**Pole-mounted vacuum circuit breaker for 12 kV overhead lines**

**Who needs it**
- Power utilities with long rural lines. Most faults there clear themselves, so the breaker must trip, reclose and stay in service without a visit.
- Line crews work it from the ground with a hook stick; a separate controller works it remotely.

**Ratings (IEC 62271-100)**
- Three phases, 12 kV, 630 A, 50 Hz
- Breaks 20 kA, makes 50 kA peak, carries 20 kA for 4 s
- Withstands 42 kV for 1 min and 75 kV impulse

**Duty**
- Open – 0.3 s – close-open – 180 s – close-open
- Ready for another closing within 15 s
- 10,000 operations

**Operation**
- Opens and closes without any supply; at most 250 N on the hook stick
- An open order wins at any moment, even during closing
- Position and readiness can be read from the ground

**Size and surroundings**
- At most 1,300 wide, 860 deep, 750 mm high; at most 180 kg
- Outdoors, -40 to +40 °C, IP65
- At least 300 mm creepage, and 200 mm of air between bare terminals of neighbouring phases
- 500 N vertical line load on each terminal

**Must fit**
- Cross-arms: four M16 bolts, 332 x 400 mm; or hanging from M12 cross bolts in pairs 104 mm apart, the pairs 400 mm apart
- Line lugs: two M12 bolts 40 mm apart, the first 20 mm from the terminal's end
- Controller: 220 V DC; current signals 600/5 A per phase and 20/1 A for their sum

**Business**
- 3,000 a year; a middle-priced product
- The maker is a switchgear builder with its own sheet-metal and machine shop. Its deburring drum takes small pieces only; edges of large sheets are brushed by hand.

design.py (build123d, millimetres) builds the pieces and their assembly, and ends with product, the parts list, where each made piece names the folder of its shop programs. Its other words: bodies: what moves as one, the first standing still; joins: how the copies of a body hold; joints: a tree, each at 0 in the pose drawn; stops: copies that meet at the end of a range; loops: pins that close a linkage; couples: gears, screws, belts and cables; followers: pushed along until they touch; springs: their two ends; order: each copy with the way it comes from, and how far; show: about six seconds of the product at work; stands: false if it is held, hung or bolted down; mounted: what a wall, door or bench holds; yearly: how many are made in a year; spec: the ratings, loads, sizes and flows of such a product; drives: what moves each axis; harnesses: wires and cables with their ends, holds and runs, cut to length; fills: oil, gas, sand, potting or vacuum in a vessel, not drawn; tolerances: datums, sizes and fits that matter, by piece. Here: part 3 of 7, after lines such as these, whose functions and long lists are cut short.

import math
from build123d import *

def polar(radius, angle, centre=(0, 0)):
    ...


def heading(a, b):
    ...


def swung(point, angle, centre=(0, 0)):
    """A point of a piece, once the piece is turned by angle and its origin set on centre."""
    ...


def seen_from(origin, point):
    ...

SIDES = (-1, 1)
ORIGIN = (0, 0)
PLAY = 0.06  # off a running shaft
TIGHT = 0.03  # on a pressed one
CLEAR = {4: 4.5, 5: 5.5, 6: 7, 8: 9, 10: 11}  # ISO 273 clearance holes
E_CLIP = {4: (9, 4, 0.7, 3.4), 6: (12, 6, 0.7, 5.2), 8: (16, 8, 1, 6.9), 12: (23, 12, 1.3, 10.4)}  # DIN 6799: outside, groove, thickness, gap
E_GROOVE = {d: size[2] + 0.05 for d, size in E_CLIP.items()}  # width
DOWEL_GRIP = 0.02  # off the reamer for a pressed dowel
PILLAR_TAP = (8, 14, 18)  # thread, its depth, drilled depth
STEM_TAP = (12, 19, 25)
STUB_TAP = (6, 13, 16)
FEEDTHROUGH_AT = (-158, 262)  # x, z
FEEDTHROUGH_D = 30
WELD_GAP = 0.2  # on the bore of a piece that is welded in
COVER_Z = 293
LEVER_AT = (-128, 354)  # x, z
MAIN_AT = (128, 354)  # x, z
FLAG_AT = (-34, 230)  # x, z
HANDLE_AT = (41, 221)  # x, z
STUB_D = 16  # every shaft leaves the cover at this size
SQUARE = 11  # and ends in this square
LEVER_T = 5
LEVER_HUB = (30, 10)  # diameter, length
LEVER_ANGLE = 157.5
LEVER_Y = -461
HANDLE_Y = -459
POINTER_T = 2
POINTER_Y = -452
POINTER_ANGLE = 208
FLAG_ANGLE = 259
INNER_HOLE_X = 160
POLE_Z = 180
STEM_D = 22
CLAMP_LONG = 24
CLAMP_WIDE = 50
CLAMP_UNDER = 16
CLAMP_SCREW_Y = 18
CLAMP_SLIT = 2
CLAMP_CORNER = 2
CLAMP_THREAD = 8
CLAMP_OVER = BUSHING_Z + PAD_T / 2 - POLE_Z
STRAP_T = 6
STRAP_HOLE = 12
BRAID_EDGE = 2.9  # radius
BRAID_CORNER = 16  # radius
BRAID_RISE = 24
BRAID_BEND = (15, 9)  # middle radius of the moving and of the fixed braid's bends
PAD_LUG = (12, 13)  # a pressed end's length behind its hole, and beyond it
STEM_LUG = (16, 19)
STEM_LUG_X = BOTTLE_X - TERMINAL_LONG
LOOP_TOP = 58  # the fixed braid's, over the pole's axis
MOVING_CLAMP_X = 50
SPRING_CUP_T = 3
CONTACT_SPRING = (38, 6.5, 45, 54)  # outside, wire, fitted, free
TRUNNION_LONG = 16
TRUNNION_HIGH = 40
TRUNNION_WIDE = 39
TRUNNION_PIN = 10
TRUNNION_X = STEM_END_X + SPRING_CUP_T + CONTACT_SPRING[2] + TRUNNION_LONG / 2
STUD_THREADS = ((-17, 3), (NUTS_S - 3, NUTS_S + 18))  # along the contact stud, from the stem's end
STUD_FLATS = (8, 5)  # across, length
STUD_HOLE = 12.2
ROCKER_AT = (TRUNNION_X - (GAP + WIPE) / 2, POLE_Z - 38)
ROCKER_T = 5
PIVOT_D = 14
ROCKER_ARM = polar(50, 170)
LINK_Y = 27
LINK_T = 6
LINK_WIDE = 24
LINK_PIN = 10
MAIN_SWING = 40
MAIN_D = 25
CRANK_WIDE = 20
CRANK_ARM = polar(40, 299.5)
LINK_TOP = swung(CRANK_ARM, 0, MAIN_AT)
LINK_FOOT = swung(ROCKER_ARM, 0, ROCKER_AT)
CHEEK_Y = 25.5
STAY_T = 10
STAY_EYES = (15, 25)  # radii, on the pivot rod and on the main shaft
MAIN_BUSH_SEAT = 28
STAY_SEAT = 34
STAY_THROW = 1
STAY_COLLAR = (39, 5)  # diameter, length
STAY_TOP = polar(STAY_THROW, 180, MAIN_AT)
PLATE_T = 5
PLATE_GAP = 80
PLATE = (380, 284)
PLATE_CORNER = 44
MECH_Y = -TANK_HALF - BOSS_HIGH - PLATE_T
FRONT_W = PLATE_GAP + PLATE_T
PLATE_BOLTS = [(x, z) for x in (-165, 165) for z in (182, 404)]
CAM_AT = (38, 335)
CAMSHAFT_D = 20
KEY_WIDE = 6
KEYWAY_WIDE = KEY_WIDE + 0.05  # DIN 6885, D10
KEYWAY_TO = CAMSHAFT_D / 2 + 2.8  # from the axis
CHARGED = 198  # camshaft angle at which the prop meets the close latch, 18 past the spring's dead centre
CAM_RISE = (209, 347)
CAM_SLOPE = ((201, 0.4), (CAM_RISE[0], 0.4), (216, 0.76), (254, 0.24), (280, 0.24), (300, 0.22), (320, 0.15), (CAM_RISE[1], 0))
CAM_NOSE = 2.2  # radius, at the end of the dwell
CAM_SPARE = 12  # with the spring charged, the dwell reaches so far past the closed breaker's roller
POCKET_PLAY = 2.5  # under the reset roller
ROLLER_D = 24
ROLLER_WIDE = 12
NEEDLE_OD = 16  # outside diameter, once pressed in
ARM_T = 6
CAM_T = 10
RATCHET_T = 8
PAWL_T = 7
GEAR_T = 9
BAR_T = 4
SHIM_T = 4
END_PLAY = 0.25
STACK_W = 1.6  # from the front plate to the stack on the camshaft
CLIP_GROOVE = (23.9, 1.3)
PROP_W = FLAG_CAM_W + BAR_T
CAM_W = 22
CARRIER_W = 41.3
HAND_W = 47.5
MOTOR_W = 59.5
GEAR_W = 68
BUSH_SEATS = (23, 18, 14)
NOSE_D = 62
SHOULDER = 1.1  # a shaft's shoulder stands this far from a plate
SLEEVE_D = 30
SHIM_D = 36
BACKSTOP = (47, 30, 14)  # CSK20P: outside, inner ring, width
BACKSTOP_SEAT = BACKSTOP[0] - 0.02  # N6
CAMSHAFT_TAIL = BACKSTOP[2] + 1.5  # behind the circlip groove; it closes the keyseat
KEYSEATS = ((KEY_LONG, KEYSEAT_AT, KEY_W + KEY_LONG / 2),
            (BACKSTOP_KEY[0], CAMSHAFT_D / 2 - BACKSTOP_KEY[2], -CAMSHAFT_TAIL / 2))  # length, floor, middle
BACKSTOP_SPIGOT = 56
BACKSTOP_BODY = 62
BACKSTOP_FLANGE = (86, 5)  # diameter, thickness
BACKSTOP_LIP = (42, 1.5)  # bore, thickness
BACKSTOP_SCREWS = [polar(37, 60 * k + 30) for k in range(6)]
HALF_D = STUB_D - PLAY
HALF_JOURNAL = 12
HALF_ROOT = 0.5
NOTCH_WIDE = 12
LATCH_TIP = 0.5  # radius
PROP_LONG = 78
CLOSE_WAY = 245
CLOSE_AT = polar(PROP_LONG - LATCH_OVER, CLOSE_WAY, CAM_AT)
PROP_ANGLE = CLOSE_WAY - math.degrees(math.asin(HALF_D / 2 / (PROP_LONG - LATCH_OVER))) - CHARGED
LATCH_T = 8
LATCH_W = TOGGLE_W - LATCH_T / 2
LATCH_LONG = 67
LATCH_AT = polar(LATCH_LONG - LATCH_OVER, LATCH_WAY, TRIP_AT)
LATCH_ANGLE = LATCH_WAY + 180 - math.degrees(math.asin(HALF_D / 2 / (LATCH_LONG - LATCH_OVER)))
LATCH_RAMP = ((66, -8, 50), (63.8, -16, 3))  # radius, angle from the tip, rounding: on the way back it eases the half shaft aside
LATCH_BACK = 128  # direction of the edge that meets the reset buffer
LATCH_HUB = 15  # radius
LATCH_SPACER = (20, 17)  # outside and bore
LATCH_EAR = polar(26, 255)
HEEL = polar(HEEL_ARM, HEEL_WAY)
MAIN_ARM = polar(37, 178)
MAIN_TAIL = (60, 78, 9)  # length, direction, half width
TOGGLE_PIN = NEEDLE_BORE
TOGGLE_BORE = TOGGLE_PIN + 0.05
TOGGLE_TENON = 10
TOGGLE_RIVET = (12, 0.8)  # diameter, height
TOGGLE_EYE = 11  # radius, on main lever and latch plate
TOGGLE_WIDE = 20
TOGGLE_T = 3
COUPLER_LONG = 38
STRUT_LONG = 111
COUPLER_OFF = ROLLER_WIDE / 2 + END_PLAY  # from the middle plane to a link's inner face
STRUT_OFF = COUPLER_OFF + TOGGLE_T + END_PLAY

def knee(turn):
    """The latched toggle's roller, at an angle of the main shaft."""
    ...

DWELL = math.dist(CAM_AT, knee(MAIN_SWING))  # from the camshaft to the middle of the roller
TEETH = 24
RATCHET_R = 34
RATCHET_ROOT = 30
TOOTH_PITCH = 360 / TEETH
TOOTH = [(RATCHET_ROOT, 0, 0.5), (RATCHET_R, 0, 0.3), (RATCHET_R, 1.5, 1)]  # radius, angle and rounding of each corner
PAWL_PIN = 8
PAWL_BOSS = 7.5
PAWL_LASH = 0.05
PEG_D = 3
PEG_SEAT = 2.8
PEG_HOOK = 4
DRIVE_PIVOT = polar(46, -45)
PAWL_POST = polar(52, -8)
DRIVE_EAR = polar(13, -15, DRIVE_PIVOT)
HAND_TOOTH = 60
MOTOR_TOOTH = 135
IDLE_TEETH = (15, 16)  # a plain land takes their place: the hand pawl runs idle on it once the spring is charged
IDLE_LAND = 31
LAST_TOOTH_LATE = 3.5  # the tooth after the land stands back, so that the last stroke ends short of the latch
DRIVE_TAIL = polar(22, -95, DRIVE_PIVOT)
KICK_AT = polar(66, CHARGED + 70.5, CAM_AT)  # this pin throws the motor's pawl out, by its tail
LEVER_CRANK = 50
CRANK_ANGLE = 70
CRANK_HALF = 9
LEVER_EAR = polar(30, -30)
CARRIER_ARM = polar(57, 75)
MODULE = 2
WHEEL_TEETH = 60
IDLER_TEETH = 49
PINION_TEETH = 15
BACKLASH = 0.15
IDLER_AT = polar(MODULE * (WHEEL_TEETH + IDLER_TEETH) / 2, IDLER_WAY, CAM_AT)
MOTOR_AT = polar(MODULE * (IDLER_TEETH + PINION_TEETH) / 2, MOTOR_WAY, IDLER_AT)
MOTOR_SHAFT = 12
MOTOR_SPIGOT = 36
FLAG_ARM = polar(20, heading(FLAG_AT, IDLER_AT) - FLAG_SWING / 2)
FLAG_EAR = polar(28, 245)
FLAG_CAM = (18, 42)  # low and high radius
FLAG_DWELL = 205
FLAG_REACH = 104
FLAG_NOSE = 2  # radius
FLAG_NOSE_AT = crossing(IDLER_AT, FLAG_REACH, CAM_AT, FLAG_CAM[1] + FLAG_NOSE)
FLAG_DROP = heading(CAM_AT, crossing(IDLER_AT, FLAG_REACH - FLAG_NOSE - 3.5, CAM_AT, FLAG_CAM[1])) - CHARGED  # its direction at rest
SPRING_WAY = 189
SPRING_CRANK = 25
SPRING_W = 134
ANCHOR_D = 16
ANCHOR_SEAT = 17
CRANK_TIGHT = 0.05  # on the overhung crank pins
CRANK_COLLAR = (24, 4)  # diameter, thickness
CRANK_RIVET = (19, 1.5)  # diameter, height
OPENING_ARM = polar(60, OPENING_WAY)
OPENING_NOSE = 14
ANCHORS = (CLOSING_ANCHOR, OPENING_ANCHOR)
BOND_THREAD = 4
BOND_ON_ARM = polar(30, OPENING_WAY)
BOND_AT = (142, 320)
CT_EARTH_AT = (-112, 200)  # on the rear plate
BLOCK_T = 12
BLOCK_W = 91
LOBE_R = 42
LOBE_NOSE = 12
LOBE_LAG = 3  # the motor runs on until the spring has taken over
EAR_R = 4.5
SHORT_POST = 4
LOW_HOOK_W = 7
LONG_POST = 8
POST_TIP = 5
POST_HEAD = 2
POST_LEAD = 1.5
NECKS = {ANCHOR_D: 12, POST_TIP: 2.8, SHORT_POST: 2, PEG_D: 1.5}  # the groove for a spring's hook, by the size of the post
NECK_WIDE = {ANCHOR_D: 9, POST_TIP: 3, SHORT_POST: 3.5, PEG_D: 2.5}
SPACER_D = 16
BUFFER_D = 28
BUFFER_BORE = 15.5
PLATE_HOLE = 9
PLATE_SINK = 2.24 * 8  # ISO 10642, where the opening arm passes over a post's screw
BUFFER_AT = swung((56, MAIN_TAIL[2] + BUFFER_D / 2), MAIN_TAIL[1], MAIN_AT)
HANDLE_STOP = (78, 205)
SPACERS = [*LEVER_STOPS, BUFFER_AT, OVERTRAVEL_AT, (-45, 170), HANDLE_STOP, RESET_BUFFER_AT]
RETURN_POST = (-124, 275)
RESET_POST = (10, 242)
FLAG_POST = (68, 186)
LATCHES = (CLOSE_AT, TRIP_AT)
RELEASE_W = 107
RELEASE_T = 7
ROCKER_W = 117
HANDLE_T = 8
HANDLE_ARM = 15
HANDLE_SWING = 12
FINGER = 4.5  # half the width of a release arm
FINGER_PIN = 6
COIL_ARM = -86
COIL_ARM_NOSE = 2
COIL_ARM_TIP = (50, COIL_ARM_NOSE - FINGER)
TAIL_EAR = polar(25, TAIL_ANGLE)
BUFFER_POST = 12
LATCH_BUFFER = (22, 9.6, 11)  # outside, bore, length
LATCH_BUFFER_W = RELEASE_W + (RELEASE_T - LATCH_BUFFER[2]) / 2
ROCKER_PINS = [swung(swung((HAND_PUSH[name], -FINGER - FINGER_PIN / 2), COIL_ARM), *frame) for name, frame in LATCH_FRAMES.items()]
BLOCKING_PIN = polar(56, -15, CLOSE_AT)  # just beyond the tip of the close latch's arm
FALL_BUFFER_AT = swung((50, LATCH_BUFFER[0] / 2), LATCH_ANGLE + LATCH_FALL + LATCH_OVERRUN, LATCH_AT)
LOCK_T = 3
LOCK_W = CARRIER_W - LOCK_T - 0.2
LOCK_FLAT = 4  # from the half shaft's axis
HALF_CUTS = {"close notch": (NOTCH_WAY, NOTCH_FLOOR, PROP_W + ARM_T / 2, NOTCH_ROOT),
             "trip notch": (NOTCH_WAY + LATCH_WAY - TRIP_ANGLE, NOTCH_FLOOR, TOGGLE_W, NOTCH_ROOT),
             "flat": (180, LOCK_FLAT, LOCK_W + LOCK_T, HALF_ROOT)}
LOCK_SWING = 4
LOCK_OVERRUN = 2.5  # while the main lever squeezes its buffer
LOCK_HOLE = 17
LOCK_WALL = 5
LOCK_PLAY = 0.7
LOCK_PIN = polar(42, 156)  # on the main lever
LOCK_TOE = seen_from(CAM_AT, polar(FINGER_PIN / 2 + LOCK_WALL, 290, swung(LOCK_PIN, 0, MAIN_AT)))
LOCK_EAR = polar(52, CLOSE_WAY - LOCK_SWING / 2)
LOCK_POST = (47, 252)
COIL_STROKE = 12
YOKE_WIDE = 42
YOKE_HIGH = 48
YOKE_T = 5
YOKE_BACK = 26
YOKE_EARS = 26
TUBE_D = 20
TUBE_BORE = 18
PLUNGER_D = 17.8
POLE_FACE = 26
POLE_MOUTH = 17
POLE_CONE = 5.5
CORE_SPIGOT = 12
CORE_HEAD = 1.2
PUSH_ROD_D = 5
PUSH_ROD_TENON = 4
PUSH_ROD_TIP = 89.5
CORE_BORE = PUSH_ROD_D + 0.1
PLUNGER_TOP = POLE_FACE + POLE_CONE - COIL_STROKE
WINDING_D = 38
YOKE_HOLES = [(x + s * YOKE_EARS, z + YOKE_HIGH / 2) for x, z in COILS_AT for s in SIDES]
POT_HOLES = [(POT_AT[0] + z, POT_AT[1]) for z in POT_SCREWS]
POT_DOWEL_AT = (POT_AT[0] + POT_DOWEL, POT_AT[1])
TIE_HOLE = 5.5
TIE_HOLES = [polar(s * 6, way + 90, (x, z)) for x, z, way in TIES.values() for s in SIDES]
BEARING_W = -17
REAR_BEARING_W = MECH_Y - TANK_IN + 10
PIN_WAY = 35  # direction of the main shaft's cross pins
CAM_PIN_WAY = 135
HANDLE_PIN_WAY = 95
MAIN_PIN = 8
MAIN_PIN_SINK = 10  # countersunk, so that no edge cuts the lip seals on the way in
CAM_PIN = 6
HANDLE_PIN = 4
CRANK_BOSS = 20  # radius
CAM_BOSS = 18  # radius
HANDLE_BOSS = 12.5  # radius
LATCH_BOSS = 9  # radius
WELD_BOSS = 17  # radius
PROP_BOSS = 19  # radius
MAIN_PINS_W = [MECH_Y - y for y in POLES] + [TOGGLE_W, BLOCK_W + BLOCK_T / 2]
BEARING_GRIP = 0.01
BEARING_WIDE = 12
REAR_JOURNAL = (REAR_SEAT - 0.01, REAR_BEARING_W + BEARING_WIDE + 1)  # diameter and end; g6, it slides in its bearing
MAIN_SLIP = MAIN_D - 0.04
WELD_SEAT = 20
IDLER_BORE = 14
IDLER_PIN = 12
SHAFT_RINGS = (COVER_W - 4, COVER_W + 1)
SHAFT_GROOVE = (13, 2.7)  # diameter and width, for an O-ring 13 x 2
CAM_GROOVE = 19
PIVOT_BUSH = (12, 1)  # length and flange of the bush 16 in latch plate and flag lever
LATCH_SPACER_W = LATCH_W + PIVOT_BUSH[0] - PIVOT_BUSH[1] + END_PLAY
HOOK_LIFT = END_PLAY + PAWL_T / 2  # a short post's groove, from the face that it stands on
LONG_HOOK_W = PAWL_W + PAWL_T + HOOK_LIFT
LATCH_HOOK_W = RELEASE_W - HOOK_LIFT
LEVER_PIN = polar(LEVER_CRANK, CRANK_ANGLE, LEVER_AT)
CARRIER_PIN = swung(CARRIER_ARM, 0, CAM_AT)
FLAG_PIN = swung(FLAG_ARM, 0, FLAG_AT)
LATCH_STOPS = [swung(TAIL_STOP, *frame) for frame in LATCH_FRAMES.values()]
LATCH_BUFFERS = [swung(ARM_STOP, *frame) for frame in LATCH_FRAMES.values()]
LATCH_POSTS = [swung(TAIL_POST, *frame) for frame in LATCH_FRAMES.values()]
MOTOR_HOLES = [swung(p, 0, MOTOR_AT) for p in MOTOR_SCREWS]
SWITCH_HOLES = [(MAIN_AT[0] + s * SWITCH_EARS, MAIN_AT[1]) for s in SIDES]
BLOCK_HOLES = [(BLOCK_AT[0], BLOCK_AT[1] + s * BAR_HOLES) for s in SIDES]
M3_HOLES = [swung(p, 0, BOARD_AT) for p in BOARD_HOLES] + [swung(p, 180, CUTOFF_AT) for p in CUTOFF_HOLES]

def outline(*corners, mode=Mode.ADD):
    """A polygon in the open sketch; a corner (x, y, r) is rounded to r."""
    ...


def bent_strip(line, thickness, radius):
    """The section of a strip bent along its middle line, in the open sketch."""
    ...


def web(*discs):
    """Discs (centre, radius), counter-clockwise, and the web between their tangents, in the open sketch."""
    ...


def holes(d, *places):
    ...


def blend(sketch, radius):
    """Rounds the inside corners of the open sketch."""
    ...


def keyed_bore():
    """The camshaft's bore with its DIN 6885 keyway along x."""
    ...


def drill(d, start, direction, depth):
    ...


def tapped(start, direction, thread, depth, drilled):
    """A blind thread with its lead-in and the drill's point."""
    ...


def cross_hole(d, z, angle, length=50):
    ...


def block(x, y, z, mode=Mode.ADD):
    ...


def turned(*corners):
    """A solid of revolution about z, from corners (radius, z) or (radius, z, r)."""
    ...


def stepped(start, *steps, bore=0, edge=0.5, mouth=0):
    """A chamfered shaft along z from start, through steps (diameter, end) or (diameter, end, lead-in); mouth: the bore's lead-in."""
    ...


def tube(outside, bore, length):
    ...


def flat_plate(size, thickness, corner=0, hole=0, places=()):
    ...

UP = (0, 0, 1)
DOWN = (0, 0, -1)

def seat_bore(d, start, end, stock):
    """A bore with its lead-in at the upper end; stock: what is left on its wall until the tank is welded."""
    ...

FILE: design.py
def make_stem_clamp():
    """Slit at one side; its two screws also hold the braid."""
    with BuildPart() as part:
        with BuildSketch(Plane.YZ):
            with Locations((0, (CLAMP_OVER - CLAMP_UNDER) / 2)):
                RectangleRounded(CLAMP_WIDE, CLAMP_OVER + CLAMP_UNDER, CLAMP_CORNER)
            holes(STEM_D)
            Rectangle(CLAMP_WIDE, CLAMP_SLIT, align=(Align.MIN, Align.CENTER), mode=Mode.SUBTRACT)
        extrude(amount=CLAMP_LONG / 2, both=True)
        for s in SIDES:
            drill(CLEAR[CLAMP_THREAD], (0, s * CLAMP_SCREW_Y, -CLAMP_SLIT / 2), UP, CLAMP_OVER + CLAMP_SLIT)
            drill(CLAMP_THREAD, (0, s * CLAMP_SCREW_Y, 0), DOWN, CLAMP_UNDER)
    return part.part


def braid(bend, *line):
    """Along a middle line (x, z) that begins level."""
    with BuildPart() as part:
        with BuildLine(Plane.XZ):
            FilletPolyline(*line, radius=bend)
        with BuildSketch(Plane.YZ.offset(line[0][0])), Locations((0, line[0][1])):
            RectangleRounded(CLAMP_WIDE, STRAP_T, BRAID_EDGE)
        sweep()
    return part.part


def make_fixed_braid():
    """A loop from the bushing's pad to the fixed stem; it takes up 3 either way between them. The origin lies on the pole's axis."""
    start, level, stem = PAD_LUG[0] - INNER_HOLE_X, CLAMP_OVER + STRAP_T / 2, STEM_LUG_X - STRAP_T / 2
    rise = start + BRAID_BEND[1] + 0.5
    return braid(BRAID_BEND[1], (start, level), (rise, level), (rise, LOOP_TOP), (stem + 8, LOOP_TOP), (stem, STEM_LUG[0] + 4),
                 (stem, STEM_LUG[0]))


def make_flexible_braid():
    """The bow between its two pressed ends; the origin lies over the stem clamp."""
    bolt, low = INNER_HOLE_X - MOVING_CLAMP_X, STRAP_T / 2
    return braid(BRAID_BEND[0], (CLAMP_LONG / 2, low), (22, low), (40, low + BRAID_RISE), (bolt - 40, low + BRAID_RISE), (bolt - 22, low),
                 (bolt - PAD_LUG[0], low))


def make_braid_clamp_end():
    return flat_plate((CLAMP_LONG, CLAMP_WIDE), STRAP_T, 0, CLEAR[CLAMP_THREAD], [(0, s * CLAMP_SCREW_Y) for s in SIDES])


def make_braid_end(behind, beyond):
    """A copper sleeve pressed on the braid, which leaves it along -x."""
    half = CLAMP_WIDE / 2
    with BuildPart() as part:
        with BuildSketch():
            outline((-behind, -half), (beyond, -half, BRAID_CORNER), (beyond, half, BRAID_CORNER), (-behind, half))
        extrude(amount=STRAP_T)
        fillet(part.faces().filter_by(Plane.XY).edges().filter_by_position(Axis.X, 1 - behind, beyond), BRAID_EDGE)
        drill(STRAP_HOLE, (0, 0, 0), UP, STRAP_T)
    return part.part


def make_contact_stud():
    """Bright bar, M12 at both ends; a spanner holds its flats while the nuts are set. The origin lies on the end of the moving stem."""
    end = STUD_THREADS[1][1]
    with BuildPart() as part:
        add(stepped(STUD_THREADS[0][0], (STEM_TAP[0], end), edge=1.2))
        for s in SIDES:
            block((-STEM_D, STEM_D), (s * STUD_FLATS[0] / 2, s * STEM_D), (end - STUD_FLATS[1], end), Mode.SUBTRACT)
    return part.part


def make_spring_cup():
    return stepped(0, (CONTACT_SPRING[0], SPRING_CUP_T), (24, SPRING_CUP_T + 4), bore=STUD_HOLE)


def make_trunnion():
    """Its pins lie along z."""
    end = CHEEK_Y + 8
    with BuildPart() as part:
        Box(TRUNNION_LONG, TRUNNION_HIGH, TRUNNION_WIDE)
        add(stepped(-end, (TRUNNION_PIN - PLAY, end)))
        cross_hole(STUD_HOLE, 0, 0)
    return part.part


def make_rocker():
    """A bell crank: past open, its arm rises under the stem clamp."""
    fork = seen_from(ROCKER_AT, (TRUNNION_X, POLE_Z))
    with BuildPart() as part:
        with BuildSketch() as plan:
            web((ORIGIN, 14), (fork, 12))
            web((ORIGIN, 14), (ROCKER_ARM, 10))
            blend(plan, 20)
            holes(PIVOT_D + 0.1)
            holes(PIVOT_D, ROCKER_ARM)
            with Locations(fork):
                SlotOverall(TRUNNION_PIN + 2, TRUNNION_PIN, rotation=heading(ORIGIN, fork), mode=Mode.SUBTRACT)
        extrude(amount=ROCKER_T / 2, both=True)
    return part.part


def make_link_pin():
    """Pressed into a crank or a pair of rockers; grooved for E-clips 8."""
    seat, clip, end = LINK_Y - END_PLAY, LINK_Y + LINK_T + END_PLAY, LINK_Y + LINK_T + 3.5
    d = LINK_PIN - PLAY
    return stepped(-end, (d, -clip - E_GROOVE[8]), (8, -clip), (d, -seat), (PIVOT_D + TIGHT, seat, 1), (d, clip),
                   (8, clip + E_GROOVE[8]), (d, end))


def link(length, wide, hole, thickness):
    with BuildPart() as part:
        with BuildSketch():
            web((ORIGIN, wide / 2), ((length, 0), wide / 2))
            holes(hole, ORIGIN, (length, 0))
        extrude(amount=thickness / 2, both=True)
    return part.part


def make_insulating_link():
    return link(math.dist(LINK_FOOT, LINK_TOP), LINK_WIDE, LINK_PIN, LINK_T)


def make_shaft_stay():
    """It ties the main shaft to the pivot rod against the links' 6 kN, which would bend most of the wipe out of the shaft."""
    top = (math.dist(ROCKER_AT, STAY_TOP), 0)
    with BuildPart() as part:
        with BuildSketch():
            web(*zip((ORIGIN, top), STAY_EYES))
            holes(PIVOT_D + 0.1)
            holes(STAY_SEAT + 0.1, top)
        extrude(amount=STAY_T / 2, both=True)
    return part.part


def stay_eccentric_blank(bore=0):
    return stepped(-STAY_T - STAY_COLLAR[1], (STAY_COLLAR[0], -STAY_T), (STAY_SEAT, 0), bore=bore)


def make_stay_eccentric():
    """Turned by its collar until the main shaft runs free in its bush; it takes up 1 either way in the height of the support."""
    with BuildPart() as part:
        add(stay_eccentric_blank())
        drill(MAIN_BUSH_SEAT, (STAY_THROW, 0, 0), DOWN, STAY_T + STAY_COLLAR[1])
    return part.part


def pinned_arm(discs, bore, eye, thickness, pin, pin_angle):
    """An arm from z = 0, cross-pinned to its shaft; the eye lies in the second disc."""
    with BuildPart() as part:
        with BuildSketch():
            web(*discs)
            holes(bore)
            holes(eye, discs[1][0])
        extrude(amount=thickness)
        cross_hole(pin, thickness / 2, pin_angle, 90)
    return part.part


def make_pole_crank():
    return pinned_arm([(ORIGIN, CRANK_BOSS), (CRANK_ARM, 12)], MAIN_D, PIVOT_D, CRANK_WIDE, MAIN_PIN, PIN_WAY)


def outer_shaft(start, steps, y, angle, cross=()):
    """A shaft that leaves the cover: two grooves for O-rings 13 x 2, then at y a square with an M6 hole. z is the depth w."""
    d, shoulder = STUB_D - PLAY, MECH_Y - y
    end = shoulder + (POINTER_T if y == POINTER_Y else LEVER_HUB[1] + LEVER_T) - 0.2
    grooves = [step for w in SHAFT_RINGS for step in ((d, w - SHAFT_GROOVE[1] / 2), (SHAFT_GROOVE[0], w + SHAFT_GROOVE[1] / 2))]
    with BuildPart() as part:
        add(stepped(start, *steps, *grooves, (d, shoulder), edge=0.15))
        with BuildSketch(Plane.XY.offset(shoulder)):
            Rectangle(SQUARE, SQUARE, rotation=angle)
        extrude(amount=end - shoulder)
        tapped((0, 0, end), DOWN, *STUB_TAP)
        for pin, w, way in cross:
            cross_hole(pin, w, way)
    return part.part


def make_main_shaft():
    """The front bearing's seat is k5, between two DIN 471 grooves; the lip seals run on the hardened length behind it."""
    steps = [REAR_JOURNAL, (MAIN_SLIP, BEARING_W - CLIP_GROOVE[1], 4),
             (CLIP_GROOVE[0], BEARING_W), (MAIN_D + BEARING_GRIP, BEARING_W + BEARING_WIDE),
             (CLIP_GROOVE[0], BEARING_W + BEARING_WIDE + CLIP_GROOVE[1]), (MAIN_SLIP, BLOCK_W + BLOCK_T + 2, 2)]
    with BuildPart() as part:
        add(outer_shaft(REAR_BEARING_W, steps, POINTER_Y, POINTER_ANGLE, [(MAIN_PIN, w, PIN_WAY) for w in MAIN_PINS_W]))
        with Locations(*[Plane((*polar(MAIN_D / 2, way), w), z_dir=(*polar(-1, way), 0))
                         for w in MAIN_PINS_W for way in (PIN_WAY, PIN_WAY + 180)]):
            Cone(MAIN_PIN_SINK / 2, 0, MAIN_PIN_SINK / 2, align=(Align.CENTER, Align.CENTER, Align.MIN), mode=Mode.SUBTRACT)
    return part.part


def lever_shaft(y, angle, *cross):
    """It runs in both mechanism plates, with its shoulders between their bushes."""
    return outer_shaft(-11, [(STUB_D - PLAY, SHOULDER), (WELD_SEAT, PLATE_GAP - SHOULDER)], y, angle, cross)


# ---------------------------------------------------------------- mechanism frame
def mechanism_plate(*own):
    common = [(BUSH_SEATS[1], [LEVER_AT, FLAG_AT, HANDLE_AT]), (PLATE_HOLE, SPACERS), (IDLER_PIN, [IDLER_AT])]
    with BuildPart() as part:
        with BuildSketch():
            with Locations((0, COVER_Z)):
                RectangleRounded(*PLATE, PLATE_CORNER)
            for d, places in common + list(own):
                holes(d, *places)
        extrude(amount=PLATE_T)
    return part.part


def make_rear_plate():
    seats = [(NOSE_D + 0.1, [MAIN_AT]), (BACKSTOP_SPIGOT, [CAM_AT]), (BUSH_SEATS[2], LATCHES), (ANCHOR_SEAT, ANCHORS),
             (LONG_POST, [RETURN_POST, LOCK_POST, RESET_POST, FLAG_POST]), (IDLER_PIN, [LATCH_AT]), (BUFFER_POST, [FALL_BUFFER_AT])]
    threads = [(5, [swung(at, 0, CAM_AT) for at in BACKSTOP_SCREWS]), (BOND_THREAD, [CT_EARTH_AT])]
    return mechanism_plate((CLEAR[10], PLATE_BOLTS), (FEEDTHROUGH_D + 14, [FEEDTHROUGH_AT]), *seats, *threads)


def make_front_plate():
    seats = [(MOTOR_SPIGOT, [MOTOR_AT]), (BUSH_SEATS[0], [CAM_AT]), (BUSH_SEATS[1], LATCHES), (ANCHOR_D, [*ANCHORS, LATCH_AT]),
             (FINGER_PIN, LATCH_POSTS), (FINGER_PIN - DOWEL_GRIP, [*LATCH_STOPS, KICK_AT, POT_DOWEL_AT]), (BUFFER_POST, LATCH_BUFFERS)]
    threads = [(5, MOTOR_HOLES + SWITCH_HOLES + BLOCK_HOLES + YOKE_HOLES), (BOND_THREAD, [BOND_AT]), (3, M3_HOLES)]
    with BuildPart() as part:
        add(mechanism_plate((MAIN_BUSH_SEAT, [MAIN_AT]), (PLATE_HOLE, POT_HOLES), (TIE_HOLE, TIE_HOLES), *seats, *threads))
        with Locations((*BUFFER_AT, PLATE_T)):
            CounterSinkHole(PLATE_HOLE / 2, PLATE_SINK / 2, counter_sink_angle=90)
    return part.part


def make_frame_post():
    with BuildPart() as part:
        add(stepped(0, (SPACER_D, PLATE_GAP)))
        for z, way in ((0, UP), (PLATE_GAP, DOWN)):
            tapped((0, 0, z), way, *PILLAR_TAP)
    return part.part


def make_buffer():
    return tube(BUFFER_D, BUFFER_BORE, PLATE_GAP - 1)


def make_idler_post():
    """The flag lever runs on it too, behind its shoulder."""
    return stepped(-PLATE_T, (IDLER_PIN + TIGHT, 0), (STUB_D - PLAY, PIVOT_BUSH[0] + 2 * END_PLAY), (BUSH_SEATS[1], GEAR_W - SHOULDER),
                   (IDLER_PIN - PLAY, FRONT_W))


def make_latch_pivot():
    return stepped(-PLATE_T, (IDLER_PIN + TIGHT, 0), (LATCH_SPACER[0], LATCH_W - PIVOT_BUSH[1] - END_PLAY),
                   (STUB_D - PLAY, FRONT_W - END_PLAY))


def make_latch_spacer():
    return tube(*LATCH_SPACER, PLATE_GAP - LATCH_SPACER_W)

def make_backstop_housing():
    """Screwed to the back of the rear plate; the sprag clutch is pressed in as far as the lip."""
    floor, flange = -BACKSTOP[2], -PLATE_T - BACKSTOP_FLANGE[1]
    with BuildPart() as part:
        add(stepped(floor - BACKSTOP_LIP[1], (BACKSTOP_BODY, flange), (BACKSTOP_FLANGE[0], -PLATE_T), (BACKSTOP_SPIGOT - PLAY, 0),
                    bore=BACKSTOP_LIP[0]))
        seat_bore(BACKSTOP_SEAT, floor, 0, 0)
        for at in BACKSTOP_SCREWS:
            drill(CLEAR[5], (*at, flange), UP, BACKSTOP_FLANGE[1])
    return part.part


def hook_groove(d, hook):
    """The last steps of a spring's post: shoulder, groove and the collar that keeps the hook on."""
    half = NECK_WIDE[d] / 2
    return (d - PLAY, hook - half), (NECKS[d], hook + half), (d - PLAY, hook + half + min(POST_HEAD, d / 2))


def hook_post(d, start, seat, hook):
    """Pressed in by its foot."""
    return stepped(start, (d + TIGHT, start + seat), *hook_groove(d, hook), edge=0.3)


def headed_post(d, start, tip, hook):
    """Pressed through a plate up to its head; the shank passes the hole freely, and a slim tip lets a small hook over."""
    shank = [(d - 1, hook - 7)] if tip < d - 1 and hook > LOW_HOOK_W else []
    return stepped(start - POST_HEAD, (d + 3, start), (d + TIGHT, start + PLATE_T + POST_LEAD, POST_LEAD), *shank, *hook_groove(tip, hook),
                   edge=0.3)


def make_spring_anchor():
    return headed_post(ANCHOR_SEAT, -PLATE_T, ANCHOR_D, SPRING_W)


def crank_pin(tail, long):
    face = BLOCK_W + BLOCK_T
    return stepped(BLOCK_W - long, (tail, BLOCK_W), (ANCHOR_D + CRANK_TIGHT, face), (CRANK_COLLAR[0], face + CRANK_COLLAR[1]),
                   *hook_groove(ANCHOR_D, SPRING_W), edge=0.3)


def make_crank_pin():
    """Pressed in up to its collar; the soft tail is riveted over behind the crank. At 2200 N it bends at 170 MPa."""
    return crank_pin(*CRANK_RIVET)


def make_long_post():
    return headed_post(LONG_POST, -PLATE_T, POST_TIP, LONG_HOOK_W)


def make_interlock_post():
    return headed_post(LONG_POST, -PLATE_T, POST_TIP, SPRING_DEPTH["lock"])


def make_low_post():
    return headed_post(LONG_POST, -PLATE_T, POST_TIP, LOW_HOOK_W)


def make_latch_post():
    return headed_post(FINGER_PIN, PLATE_GAP, SHORT_POST, LATCH_HOOK_W)


def make_buffer_post():
    """Pressed through its plate up to its head; the buffer is stretched over its collar."""
    d, end = BUFFER_POST, LATCH_BUFFER_W + LATCH_BUFFER[2]
    return stepped(PLATE_GAP - POST_HEAD, (d + 3, PLATE_GAP), (d + TIGHT, FRONT_W + POST_LEAD, POST_LEAD), (d - 1, LATCH_BUFFER_W),
                   (d - 2, end), (d - 1, end + POST_HEAD), edge=0.3)


def make_latch_buffer():
    """It takes the 0.5 J with which the coil throws a half shaft over, or with which the tripped latch plate swings out."""
    return tube(*LATCH_BUFFER)


def make_short_post():
    return hook_post(SHORT_POST, -ARM_T, ARM_T, HOOK_LIFT)


def make_crank_post():
    return hook_post(POST_TIP, CARRIER_W, ARM_T, LONG_HOOK_W)


def make_reset_post():
    return hook_post(POST_TIP, -LATCH_T, LATCH_T, LATCH_W - LOW_HOOK_W)


def make_pawl_peg():
    return hook_post(PEG_D, 0, PEG_SEAT - 0.2, PEG_HOOK)


def clip_pin(grip):
    """Pressed in below z = 0; grooved for an E-clip 6."""
    clip = grip + 2 * END_PLAY
    return stepped(-ARM_T, (PAWL_PIN + TIGHT, 0), (PAWL_PIN - PLAY, clip), (6, clip + E_GROOVE[6]), (PAWL_PIN - PLAY, clip + 2), edge=0.3)


def make_pawl_pin():
    return clip_pin(PAWL_T)


def make_bar_pin():
    return clip_pin(BAR_T)


# ---------------------------------------------------------------- camshaft and charging drives
def make_camshaft():
    d = CAMSHAFT_D - 0.04
    with BuildPart() as part:
        add(stepped(-CAMSHAFT_TAIL, (d, 0), (CAM_GROOVE, CLIP_GROOVE[1]), (d, BLOCK_W + BLOCK_T)))
        for length, floor, middle in KEYSEATS:
            with BuildSketch(Plane.YZ.offset(floor)), Locations((0, middle)):
                SlotOverall(length, KEY_WIDE - TIGHT, rotation=90)  # DIN 6885, P9
            extrude(amount=KEY_WIDE, mode=Mode.SUBTRACT)
        cross_hole(CAM_PIN, BLOCK_W + BLOCK_T / 2, CAM_PIN_WAY)
    return part.part


def keyed(blank):
    with BuildPart() as part:
        add(blank)
        with BuildSketch():
            Circle(CAMSHAFT_D / 2)
            Rectangle(KEYWAY_TO, KEYWAY_WIDE, align=(Align.MIN, Align.CENTER))
        extrude(amount=20, mode=Mode.SUBTRACT)
    return part.part


def make_flag_cam():
    low, high = FLAG_CAM
    edge, crest = polar(high, FLAG_DROP), polar(high, FLAG_DROP + FLAG_DWELL)
    foot, heel = (polar(low, FLAG_DROP + s * 14) for s in SIDES)
    with BuildPart() as part:
        with BuildSketch() as profile:
            with BuildLine():
                CenterArc(ORIGIN, high, FLAG_DROP, FLAG_DWELL)
                TangentArc(crest, foot, tangent=polar(1, FLAG_DROP + FLAG_DWELL + 90))
                ThreePointArc(foot, polar(low, FLAG_DROP), heel)
                Line(heel, edge)
            make_face()
            fillet(profile.vertices().sort_by_distance((*heel, 0))[0], 1)
            keyed_bore()
        extrude(amount=BAR_T, dir=UP)
    return part.part


def make_prop_spacer():
    return keyed(stepped(0, (SHIM_D, CAM_W - PROP_W - ARM_T), edge=0.3))


def make_cam_spacer():
    return keyed(stepped(0, (SHIM_D, SHIM_T), edge=0.3))


def make_carrier_sleeve():
    start = CAM_W + CAM_T
    return keyed(stepped(0, (SHIM_D, LOCK_W - 0.1 - start), (SLEEVE_D - PLAY, HAND_W - start), edge=0.3))


def make_wheel_sleeve():
    start = MOTOR_W + RATCHET_T
    return keyed(stepped(0, (SLEEVE_D - PLAY, GEAR_W + GEAR_T + 0.2 - start), (SHIM_D, PLATE_GAP - STACK_W - start), edge=0.3))


def make_closing_prop():
    with BuildPart() as part:
        with BuildSketch() as plan:
            Circle(PROP_BOSS)
            outline(*[swung(p, PROP_ANGLE) for p in (ORIGIN, (3, -PROP_BOSS + 0.5), (PROP_LONG - 1, -10))],
                    (*polar(PROP_LONG, PROP_ANGLE), LATCH_TIP))
            blend(plan, 3)
            keyed_bore()
        extrude(amount=ARM_T)
    return part.part


def slope_sum(angle):
    total = 0
    for (start, first), (end, last) in zip(CAM_SLOPE, CAM_SLOPE[1:]):
        turn = min(max(angle, start), end) - start
        total += turn * (first + (last - first) * turn / (end - start) / 2)
    return total


def cam_lift(angle):
    """The main shaft's angle at an angle of the camshaft."""
    start, end = map(slope_sum, CAM_RISE)
    return MAIN_SWING * (slope_sum(angle) - start) / (end - start)


def roller_on_cam(angle):
    return swung(seen_from(CAM_AT, knee(cam_lift(angle))), -angle)


def make_closing_cam():
    """Rise, dwell, and the pocket in which the reset roller stands free."""
    flank = [polar(ROLLER_D / 2, heading(roller_on_cam(a), roller_on_cam(a + 0.001)) - 90, roller_on_cam(a))
             for a in range(CAM_SLOPE[0][0], CAM_RISE[1] + 1, 2)]
    top, drop = DWELL - ROLLER_D / 2, heading(CAM_AT, knee(MAIN_SWING)) - CAM_SPARE - CHARGED
    reset, nose = swung(seen_from(CAM_AT, knee(0)), -CHARGED), polar(top, drop)
    with BuildPart() as part:
        with BuildSketch() as profile:
            with BuildLine():
                Spline(*flank)
                ThreePointArc(flank[-1], polar(top, drop + 90), nose)
                ThreePointArc(nose, polar(ROLLER_D / 2 + POCKET_PLAY, heading(reset, ORIGIN), reset), flank[0])
            make_face()
            fillet(profile.vertices().sort_by_distance((*nose, 0))[0], CAM_NOSE)
            keyed_bore()
        extrude(amount=CAM_T, dir=UP)
    return part.part


def make_ratchet():
    first, last = IDLE_TEETH
    land = {first: [(IDLE_LAND, -3, 2)], last: [(IDLE_LAND + 1, -3, 27), (IDLE_LAND, TOOTH_PITCH - 1, 2)],
            last + 1: [(r, a + LAST_TOOTH_LATE, edge) for r, a, edge in TOOTH]}
    with BuildPart() as part:
        with BuildSketch():
            outline(*[(*polar(r, k * TOOTH_PITCH + a), edge) for k in range(TEETH) for r, a, edge in land.get(k, TOOTH)])
            keyed_bore()
        extrude(amount=RATCHET_T)
    return part.part


def make_drive_disc():
    """It has one notch, so that the motor's pawl always ends its work at the kick-out pin."""
    notch = [(RATCHET_ROOT, 0, 0.5), (RATCHET_R + 2, -30, 0), (RATCHET_R + 2, 0, 0)]
    with BuildPart() as part:
        with BuildSketch() as plan:
            Circle(RATCHET_R)
            outline(*[(*polar(r, MOTOR_TOOTH + a), edge) for r, a, edge in notch], mode=Mode.SUBTRACT)
            for angle, radius in ((0, 0.3), (-25, 10)):
                fillet(plan.vertices().sort_by_distance((*polar(RATCHET_R, MOTOR_TOOTH + angle), 0))[0], radius)
            keyed_bore()
        extrude(amount=RATCHET_T)
    return part.part


def make_drive_pawl(lash=PAWL_LASH):
    """Drawn about the ratchet's centre, its tip on the x axis. Its ear is stepped down, so that the spring lies within its thickness."""
    x, y = DRIVE_PIVOT
    with BuildPart() as part:
        with BuildSketch() as plan:
            outline((RATCHET_ROOT + 0.1, -lash, 0.6), (RATCHET_ROOT + 5, -11), (x - 6, y), (x + 6, y), (RATCHET_ROOT + 12, -8, 5),
                    (RATCHET_ROOT + 7, -lash, 1))
            with Locations(DRIVE_PIVOT):
                Circle(PAWL_BOSS)
            for end in (DRIVE_EAR, DRIVE_TAIL):
                web((DRIVE_PIVOT, PEG_D), (end, PEG_D))
            blend(plan, 2.2)
            holes(PAWL_PIN, DRIVE_PIVOT)
            holes(PEG_D, DRIVE_EAR)
        extrude(amount=PAWL_T)
        with Locations(Location((*DRIVE_EAR, PEG_SEAT), heading(DRIVE_PIVOT, DRIVE_EAR))):
            Box(2 * EAR_R, 3 * PEG_D, PAWL_T, align=(Align.CENTER, Align.CENTER, Align.MIN), mode=Mode.SUBTRACT)
    return part.part


def make_pawl_carrier():
    pivot, post = swung(DRIVE_PIVOT, HAND_TOOTH), swung(PAWL_POST, HAND_TOOTH)
    with BuildPart() as part:
        with BuildSketch():
            web((ORIGIN, 22), (pivot, 10), (post, 8), (CARRIER_ARM, 9))
            holes(SLEEVE_D)
            holes(PAWL_PIN, pivot, CARRIER_ARM)
            holes(SHORT_POST, post)
        extrude(amount=ARM_T)
    return part.part


def make_charging_shaft():
    return lever_shaft(LEVER_Y + LEVER_HUB[1], LEVER_ANGLE)


def make_charging_crank():
    eye = polar(LEVER_CRANK, CRANK_ANGLE)
    with BuildPart() as part:
        with BuildSketch() as plan:
            Circle(WELD_BOSS)
            web((ORIGIN, CRANK_HALF), (eye, CRANK_HALF))
            web((ORIGIN, POST_TIP + 0.5), (LEVER_EAR, POST_TIP + 0.5))
            blend(plan, 3)
            holes(WELD_SEAT + WELD_GAP)
            holes(PAWL_PIN, eye)
            holes(POST_TIP, LEVER_EAR)
        extrude(amount=ARM_T)
    return part.part


def make_charging_link():
    return link(math.dist(LEVER_PIN, CARRIER_PIN), 15, PAWL_PIN, BAR_T)


def gear(teeth):
    """A spur gear of 20 degrees, with a tooth on the x axis."""
    pitch = MODULE * teeth / 2
    base, root, tip = pitch * math.cos(math.radians(20)), pitch - 1.25 * MODULE, pitch + MODULE

    def involute(r):
        a = math.acos(min(base / r, 1))
        return math.degrees(math.tan(a) - a)

    half, low = math.degrees((math.pi * MODULE / 2 - BACKLASH) / 2 / pitch) + involute(pitch), max(base, root)
    radii, edges = [low + (tip - low) * share for share in (0, 0.15, 0.4, 0.7, 1)], []
    for k in range(teeth):
        middle, foot = 360 * k / teeth, half - involute(low)
        for s in SIDES:
            edges.append(Edge.make_spline([Vector(polar(r, middle + s * (half - involute(r)))) for r in radii]))
            if root < base:
                edges.append(Edge.make_line(polar(root, middle + s * foot), polar(base, middle + s * foot)))
        edges.append(Edge.make_three_point_arc(*[polar(tip, middle + s * (half - involute(tip))) for s in (-1, 0, 1)]))
        edges.append(Edge.make_three_point_arc(*[polar(root, middle + a) for a in (foot, 180 / teeth, 360 / teeth - foot)]))
    with BuildPart() as part:
        extrude(Face(Wire.combine(edges)[0]), amount=GEAR_T, dir=UP)
    return part.part


def make_charging_wheel():
    with BuildPart() as part:
        add(gear(WHEEL_TEETH))
        for d, at in ((SLEEVE_D, ORIGIN), (PAWL_PIN, swung(DRIVE_PIVOT, MOTOR_TOOTH)), (SHORT_POST, swung(PAWL_POST, MOTOR_TOOTH))):
            drill(d, (*at, 0), UP, GEAR_T)
    return part.part


def make_idler_gear():
    long = PLATE_GAP - GEAR_W - END_PLAY
    with BuildPart() as part:
        add(gear(IDLER_TEETH))
        add(turned((0, 0), (14, 0), (14, GEAR_T), (12, GEAR_T, 1), (12, long), (0, long)))
        drill(IDLER_BORE, (0, 0, 0), UP, long)
    return part.part


def motor_shaft_section(d):
    Circle(d / 2)
    with Locations((d / 2 - 1, 0)):
        Rectangle(2, MOTOR_SHAFT, align=(Align.MIN, Align.CENTER), mode=Mode.SUBTRACT)


def make_motor_pinion():
    with BuildPart() as part:
        add(gear(PINION_TEETH))
        with BuildSketch():
            motor_shaft_section(MOTOR_SHAFT)
        extrude(amount=GEAR_T, mode=Mode.SUBTRACT)
    return part.part


def make_spring_crank():
    """When the spring is charged its lobe presses the cut-off switch, which stops the motor and lets a close order through."""
    discs = [(ORIGIN, CAM_BOSS), (polar(SPRING_CRANK, SPRING_WAY), 14), (polar(LOBE_R - LOBE_NOSE, 90 - CHARGED - LOBE_LAG), LOBE_NOSE)]
    return pinned_arm(discs, CAMSHAFT_D, ANCHOR_D, BLOCK_T, CAM_PIN, CAM_PIN_WAY)


def make_pointer_shaft():
    return lever_shaft(POINTER_Y, FLAG_ANGLE)


def make_pointer_crank():
    """Its pin bears on the flag lever's tail; the spring on its ear pulls toward charged."""
    with BuildPart() as part:
        with BuildSketch() as plan:
            web((ORIGIN, WELD_BOSS), (FLAG_ARM, 8))
            web((ORIGIN, EAR_R), (FLAG_EAR, EAR_R))
            blend(plan, 3)
            holes(WELD_SEAT + WELD_GAP)
            holes(FINGER_PIN - DOWEL_GRIP, FLAG_ARM)
            holes(SHORT_POST, FLAG_EAR)
        extrude(amount=ARM_T)
    return part.part


def make_flag_lever():
    """Its hook reaches over the cam's edge; the flag spring presses the pointer's pin on its tail."""
    nose, pin = seen_from(IDLER_AT, FLAG_NOSE_AT), seen_from(IDLER_AT, FLAG_PIN)
    elbow, way = polar(FLAG_REACH + 8, heading(ORIGIN, nose) + 19), heading(ORIGIN, pin)
    end, flank = math.hypot(*pin) + 8, -FINGER_PIN / 2
    with BuildPart() as part:
        with BuildSketch() as plan:
            Circle(LATCH_HUB)
            web((ORIGIN, 8), (elbow, 6))
            web((elbow, 6), (nose, FLAG_NOSE))
            outline(*[(*swung((x, flank - y), way), edge) for x, y, edge in ((0, 9, 0), (end, 5, 2), (end, 0, 2), (0, 0, 0))])
            blend(plan, 3)
            holes(BUSH_SEATS[1])
        extrude(amount=BAR_T)
    return part.part


# ---------------------------------------------------------------- main lever and latches
def make_main_lever():
    """The toggle lifts its eye; its tail swings between the opening buffer and the overtravel post."""
    long, way, half = MAIN_TAIL
    with BuildPart() as part:
        with BuildSketch() as plan:
            Circle(CRANK_BOSS)
            web((ORIGIN, TOGGLE_EYE), (LOCK_PIN, 7), (MAIN_ARM, TOGGLE_EYE))
            web((ORIGIN, half), (polar(long, way), half))
            blend(plan, 3)
            holes(MAIN_D)
            holes(TOGGLE_BORE, MAIN_ARM)
            holes(FINGER_PIN - DOWEL_GRIP, LOCK_PIN)
        extrude(amount=ROLLER_WIDE)
        cross_hole(MAIN_PIN, ROLLER_WIDE / 2, PIN_WAY)
    return part.part


def make_latch_plate():
    with BuildPart() as part:
        with BuildSketch() as plan:
            web((ORIGIN, LATCH_HUB), (polar(30, LATCH_ANGLE - 10), 5), (HEEL, TOGGLE_EYE), (LATCH_EAR, 6))
            outline(ORIGIN, (*polar(56, LATCH_BACK), 3), *[(*polar(r, LATCH_ANGLE + a), edge) for r, a, edge in reversed(LATCH_RAMP)],
                    (*polar(LATCH_LONG, LATCH_ANGLE), LATCH_TIP))
            blend(plan, 3)
            holes(BUSH_SEATS[1])
            holes(TOGGLE_BORE, HEEL)
            holes(POST_TIP, LATCH_EAR)
        extrude(amount=LATCH_T)
    return part.part


def toggle_link(length, *eyes):
    with BuildPart() as part:
        with BuildSketch():
            web((ORIGIN, TOGGLE_WIDE / 2), ((length, 0), TOGGLE_WIDE / 2))
            for d, x in zip(eyes, (0, length)):
                holes(d, (x, 0))
        extrude(amount=TOGGLE_T / 2, both=True)
    return part.part


def make_coupler_link():
    return toggle_link(COUPLER_LONG, TOGGLE_BORE, TOGGLE_TENON)


def make_strut_link():
    return toggle_link(STRUT_LONG, TOGGLE_TENON, TOGGLE_TENON)


def shouldered_rivet(half, tail, long):
    """A pair of links is pressed on its tenons, and both ends are spun over."""
    tenon, face = TOGGLE_TENON + TIGHT, half + TOGGLE_T
    return stepped(-face - long, (tail, -face), (tenon, -half), (TOGGLE_PIN, half), (tenon, face), (tail, face + long), edge=0.3)


def make_toggle_pin():
    return shouldered_rivet(STRUT_OFF, *TOGGLE_RIVET)


def make_coupler_pin():
    return shouldered_rivet(COUPLER_OFF, *TOGGLE_RIVET)


def make_cam_roller():
    return stepped(-ROLLER_WIDE / 2, (ROLLER_D, ROLLER_WIDE / 2), bore=NEEDLE_OD - DOWEL_GRIP)


def make_opening_arm():
    with BuildPart() as part:
        add(pinned_arm([(ORIGIN, CRANK_BOSS), (OPENING_ARM, OPENING_NOSE)], MAIN_D, ANCHOR_D, BLOCK_T, MAIN_PIN, PIN_WAY))
        drill(BOND_THREAD, (*BOND_ON_ARM, 0), UP, BLOCK_T)
    return part.part


def half_shaft(*steps):
    """A stepped shaft under its head: coil and switching lever lift the arm, and the tail carries the return spring."""
    with BuildPart() as part:
        add(stepped(-6, *steps))
        with BuildSketch(Plane.XY.offset(RELEASE_W)) as plan:
            Circle(LATCH_BOSS)
            web((ORIGIN, FINGER), (TAIL_EAR, FINGER))
            web((ORIGIN, FINGER), (swung(COIL_ARM_TIP, COIL_ARM), COIL_ARM_NOSE))
            blend(plan, 2)
        extrude(amount=RELEASE_T)
        fillet(part.faces().filter_by(Plane.XY).sort_by(Axis.Z)[-2].inner_wires()[0].edges(), HALF_ROOT)
    return part.part


def make_half_shaft():
    """The latch rests on the round; turned, the notch lets it by. The interlock slides over the shallow flat."""
    clip = PLATE_GAP - SHOULDER
    with BuildPart() as part:
        add(half_shaft((HALF_JOURNAL - PLAY, SHOULDER), (HALF_D, clip - E_GROOVE[12]), (E_CLIP[12][1], clip), (HALF_D, RELEASE_W + 1)))
        fillet([e for e in part.edges().filter_by(GeomType.CIRCLE).filter_by_position(Axis.Z, 0, PROP_W) if 2 * e.radius < HALF_JOURNAL],
               HALF_ROOT)
        for way, floor, middle, root in HALF_CUTS.values():
            start, end = (middle + s * NOTCH_WIDE / 2 for s in SIDES)
            with BuildSketch(Plane.XZ.rotated((0, 0, way))):
                outline((floor, start, root), (HALF_D, start), (HALF_D, end), (floor, end, root))
            extrude(amount=HALF_D, both=True, mode=Mode.SUBTRACT)
        drill(SHORT_POST, (*TAIL_EAR, RELEASE_W), UP, RELEASE_T)
    return part.part


def make_interlock():
    """It swings on the camshaft. The open breaker holds its toe down; once that is free, the keyhole's narrow end locks the close latch."""
    reach = math.dist(CAM_AT, CLOSE_AT)
    locked, free, over = (polar(reach, CLOSE_WAY + turn) for turn in (-LOCK_SWING, 0, LOCK_OVERRUN))
    with BuildSketch() as keyhole:
        web((locked, LOCK_HOLE / 2), (free, LOCK_HOLE / 2))
        Circle(reach + LOCK_FLAT + LOCK_PLAY, mode=Mode.INTERSECT)
        web((free, LOCK_HOLE / 2), (over, LOCK_HOLE / 2))
    with BuildPart() as part:
        with BuildSketch() as plan:
            Circle(SLEEVE_D / 2 + LOCK_WALL)
            for end in (LOCK_TOE, LOCK_EAR):
                web((ORIGIN, 8), (end, LOCK_WALL))
            web((LOCK_EAR, LOCK_WALL), *[(at, LOCK_HOLE / 2 + LOCK_WALL) for at in (locked, over)])
            blend(plan, 3)
            add(keyhole.sketch, mode=Mode.SUBTRACT)
            holes(SLEEVE_D)
            holes(SHORT_POST, LOCK_EAR)
        extrude(amount=LOCK_T)
    return part.part


def make_switching_shaft():
    return lever_shaft(HANDLE_Y + LEVER_HUB[1], 0, (HANDLE_PIN, ROCKER_W + HANDLE_T / 2, HANDLE_PIN_WAY))


def make_stop_sector():
    """Its slot runs on a frame post, which takes the pull of the hook stick at both ends."""
    reach, way = math.dist(HANDLE_AT, HANDLE_STOP), heading(HANDLE_AT, HANDLE_STOP)
    half = HANDLE_SWING - math.degrees(0.5 / reach)
    with BuildPart() as part:
        with BuildSketch():
            web((ORIGIN, WELD_BOSS), *[(polar(reach, way + s * half), 16) for s in SIDES])
            holes(WELD_SEAT + WELD_GAP)
            SlotArc(Edge.make_circle(reach, start_angle=way - half, end_angle=way + half), SPACER_D + 1, mode=Mode.SUBTRACT)
        extrude(amount=ARM_T)
    return part.part


def make_release_rocker():
    """Turned one way it lifts the trip latch's arm by a pin, the other way the close latch's.

    While it trips, its third pin stands over the close latch's arm, so that no order can close the breaker.
    """
    pins = [seen_from(HANDLE_AT, at) for at in (*ROCKER_PINS, BLOCKING_PIN)]
    with BuildPart() as part:
        with BuildSketch() as plan:
            Circle(HANDLE_BOSS)
            for at in pins:
                web((ORIGIN, HANDLE_ARM / 2), (at, HANDLE_ARM / 2))
            blend(plan, 3)
            holes(STUB_D)
            holes(FINGER_PIN - DOWEL_GRIP, *pins)
        extrude(amount=HANDLE_T)
        cross_hole(HANDLE_PIN, HANDLE_T / 2, HANDLE_PIN_WAY)
    return part.part


# ---------------------------------------------------------------- close and trip coils
def make_coil_yoke():
    half, back = YOKE_T / 2, YOKE_BACK - YOKE_T / 2
    with BuildPart() as part:
        with BuildSketch(Plane.YZ):
            bent_strip([(-WINDING_D / 2, half), (back, half), (back, YOKE_HIGH - half), (-WINDING_D / 2, YOKE_HIGH - half)], YOKE_T, YOKE_T)
        extrude(amount=YOKE_WIDE / 2, both=True)
        with Locations(facing((0, YOKE_HIGH / 2), YOKE_BACK)):
            add(flat_plate((2 * YOKE_EARS + 14, 16), YOKE_T, 4, CLEAR[5], [(s * YOKE_EARS, 0) for s in SIDES]))
        drill(TUBE_D, (0, 0, 0), UP, YOKE_T)
        drill(CORE_SPIGOT, (0, 0, YOKE_HIGH), DOWN, YOKE_T)
    return part.part


def coil_core(*end):
    mouth = POLE_MOUTH / 2
    with BuildPart() as part:
        add(stepped(POLE_FACE, (TUBE_BORE + TIGHT, YOKE_HIGH - YOKE_T), *end, bore=CORE_BORE, edge=0.3))
        add(turned((0, POLE_FACE), (mouth, POLE_FACE), (0, POLE_FACE + mouth)), mode=Mode.SUBTRACT)
    return part.part


def make_coil_core():
    """Riveted into the yoke, against a shoulder that takes the plunger's blow. Its hollow cone gives the pull over a long stroke."""
    return coil_core((CORE_SPIGOT - PLAY, YOKE_HIGH), (CORE_SPIGOT + 2, YOKE_HIGH + CORE_HEAD))


def make_guide_tube():
    return tube(TUBE_D - 0.05, TUBE_BORE, YOKE_HIGH - YOKE_T)


def make_coil_plunger():
    """Its own weight and the latch's spring take it back down."""
    rim, bore, foot, cone = PLUNGER_D / 2, PUSH_ROD_TENON / 2, -COIL_STROKE, POLE_CONE + (PLUNGER_D - POLE_MOUTH) / 2
    return turned((bore, foot), (rim - 0.5, foot), (rim, foot + 0.5), (rim, PLUNGER_TOP - cone), (rim - cone, PLUNGER_TOP),
                  (bore, PLUNGER_TOP))


def make_push_rod():
    """Non-magnetic, with a ball end; it hangs on the core by an E-clip 4."""
    r, tenon, foot, clip = PUSH_ROD_D / 2, (PUSH_ROD_TENON + TIGHT) / 2, PLUNGER_TOP - 12, YOKE_HIGH + CORE_HEAD
    return turned((0, foot), (tenon - 0.3, foot), (tenon, foot + 0.3), (tenon, PLUNGER_TOP), (r, PLUNGER_TOP),
                  (r, clip), (2, clip), (2, clip + E_GROOVE[4]), (r, clip + E_GROOVE[4]), (r, PUSH_ROD_TIP, r - 0.05), (0, PUSH_ROD_TIP))


def bobbin_bore():
    middle, radius = YOKE_HIGH / 2, TUBE_D / 2 + 0.05
    return turned((0, 0), (radius + 0.25, 0), (radius, middle), (radius + 0.25, YOKE_HIGH), (0, YOKE_HIGH))
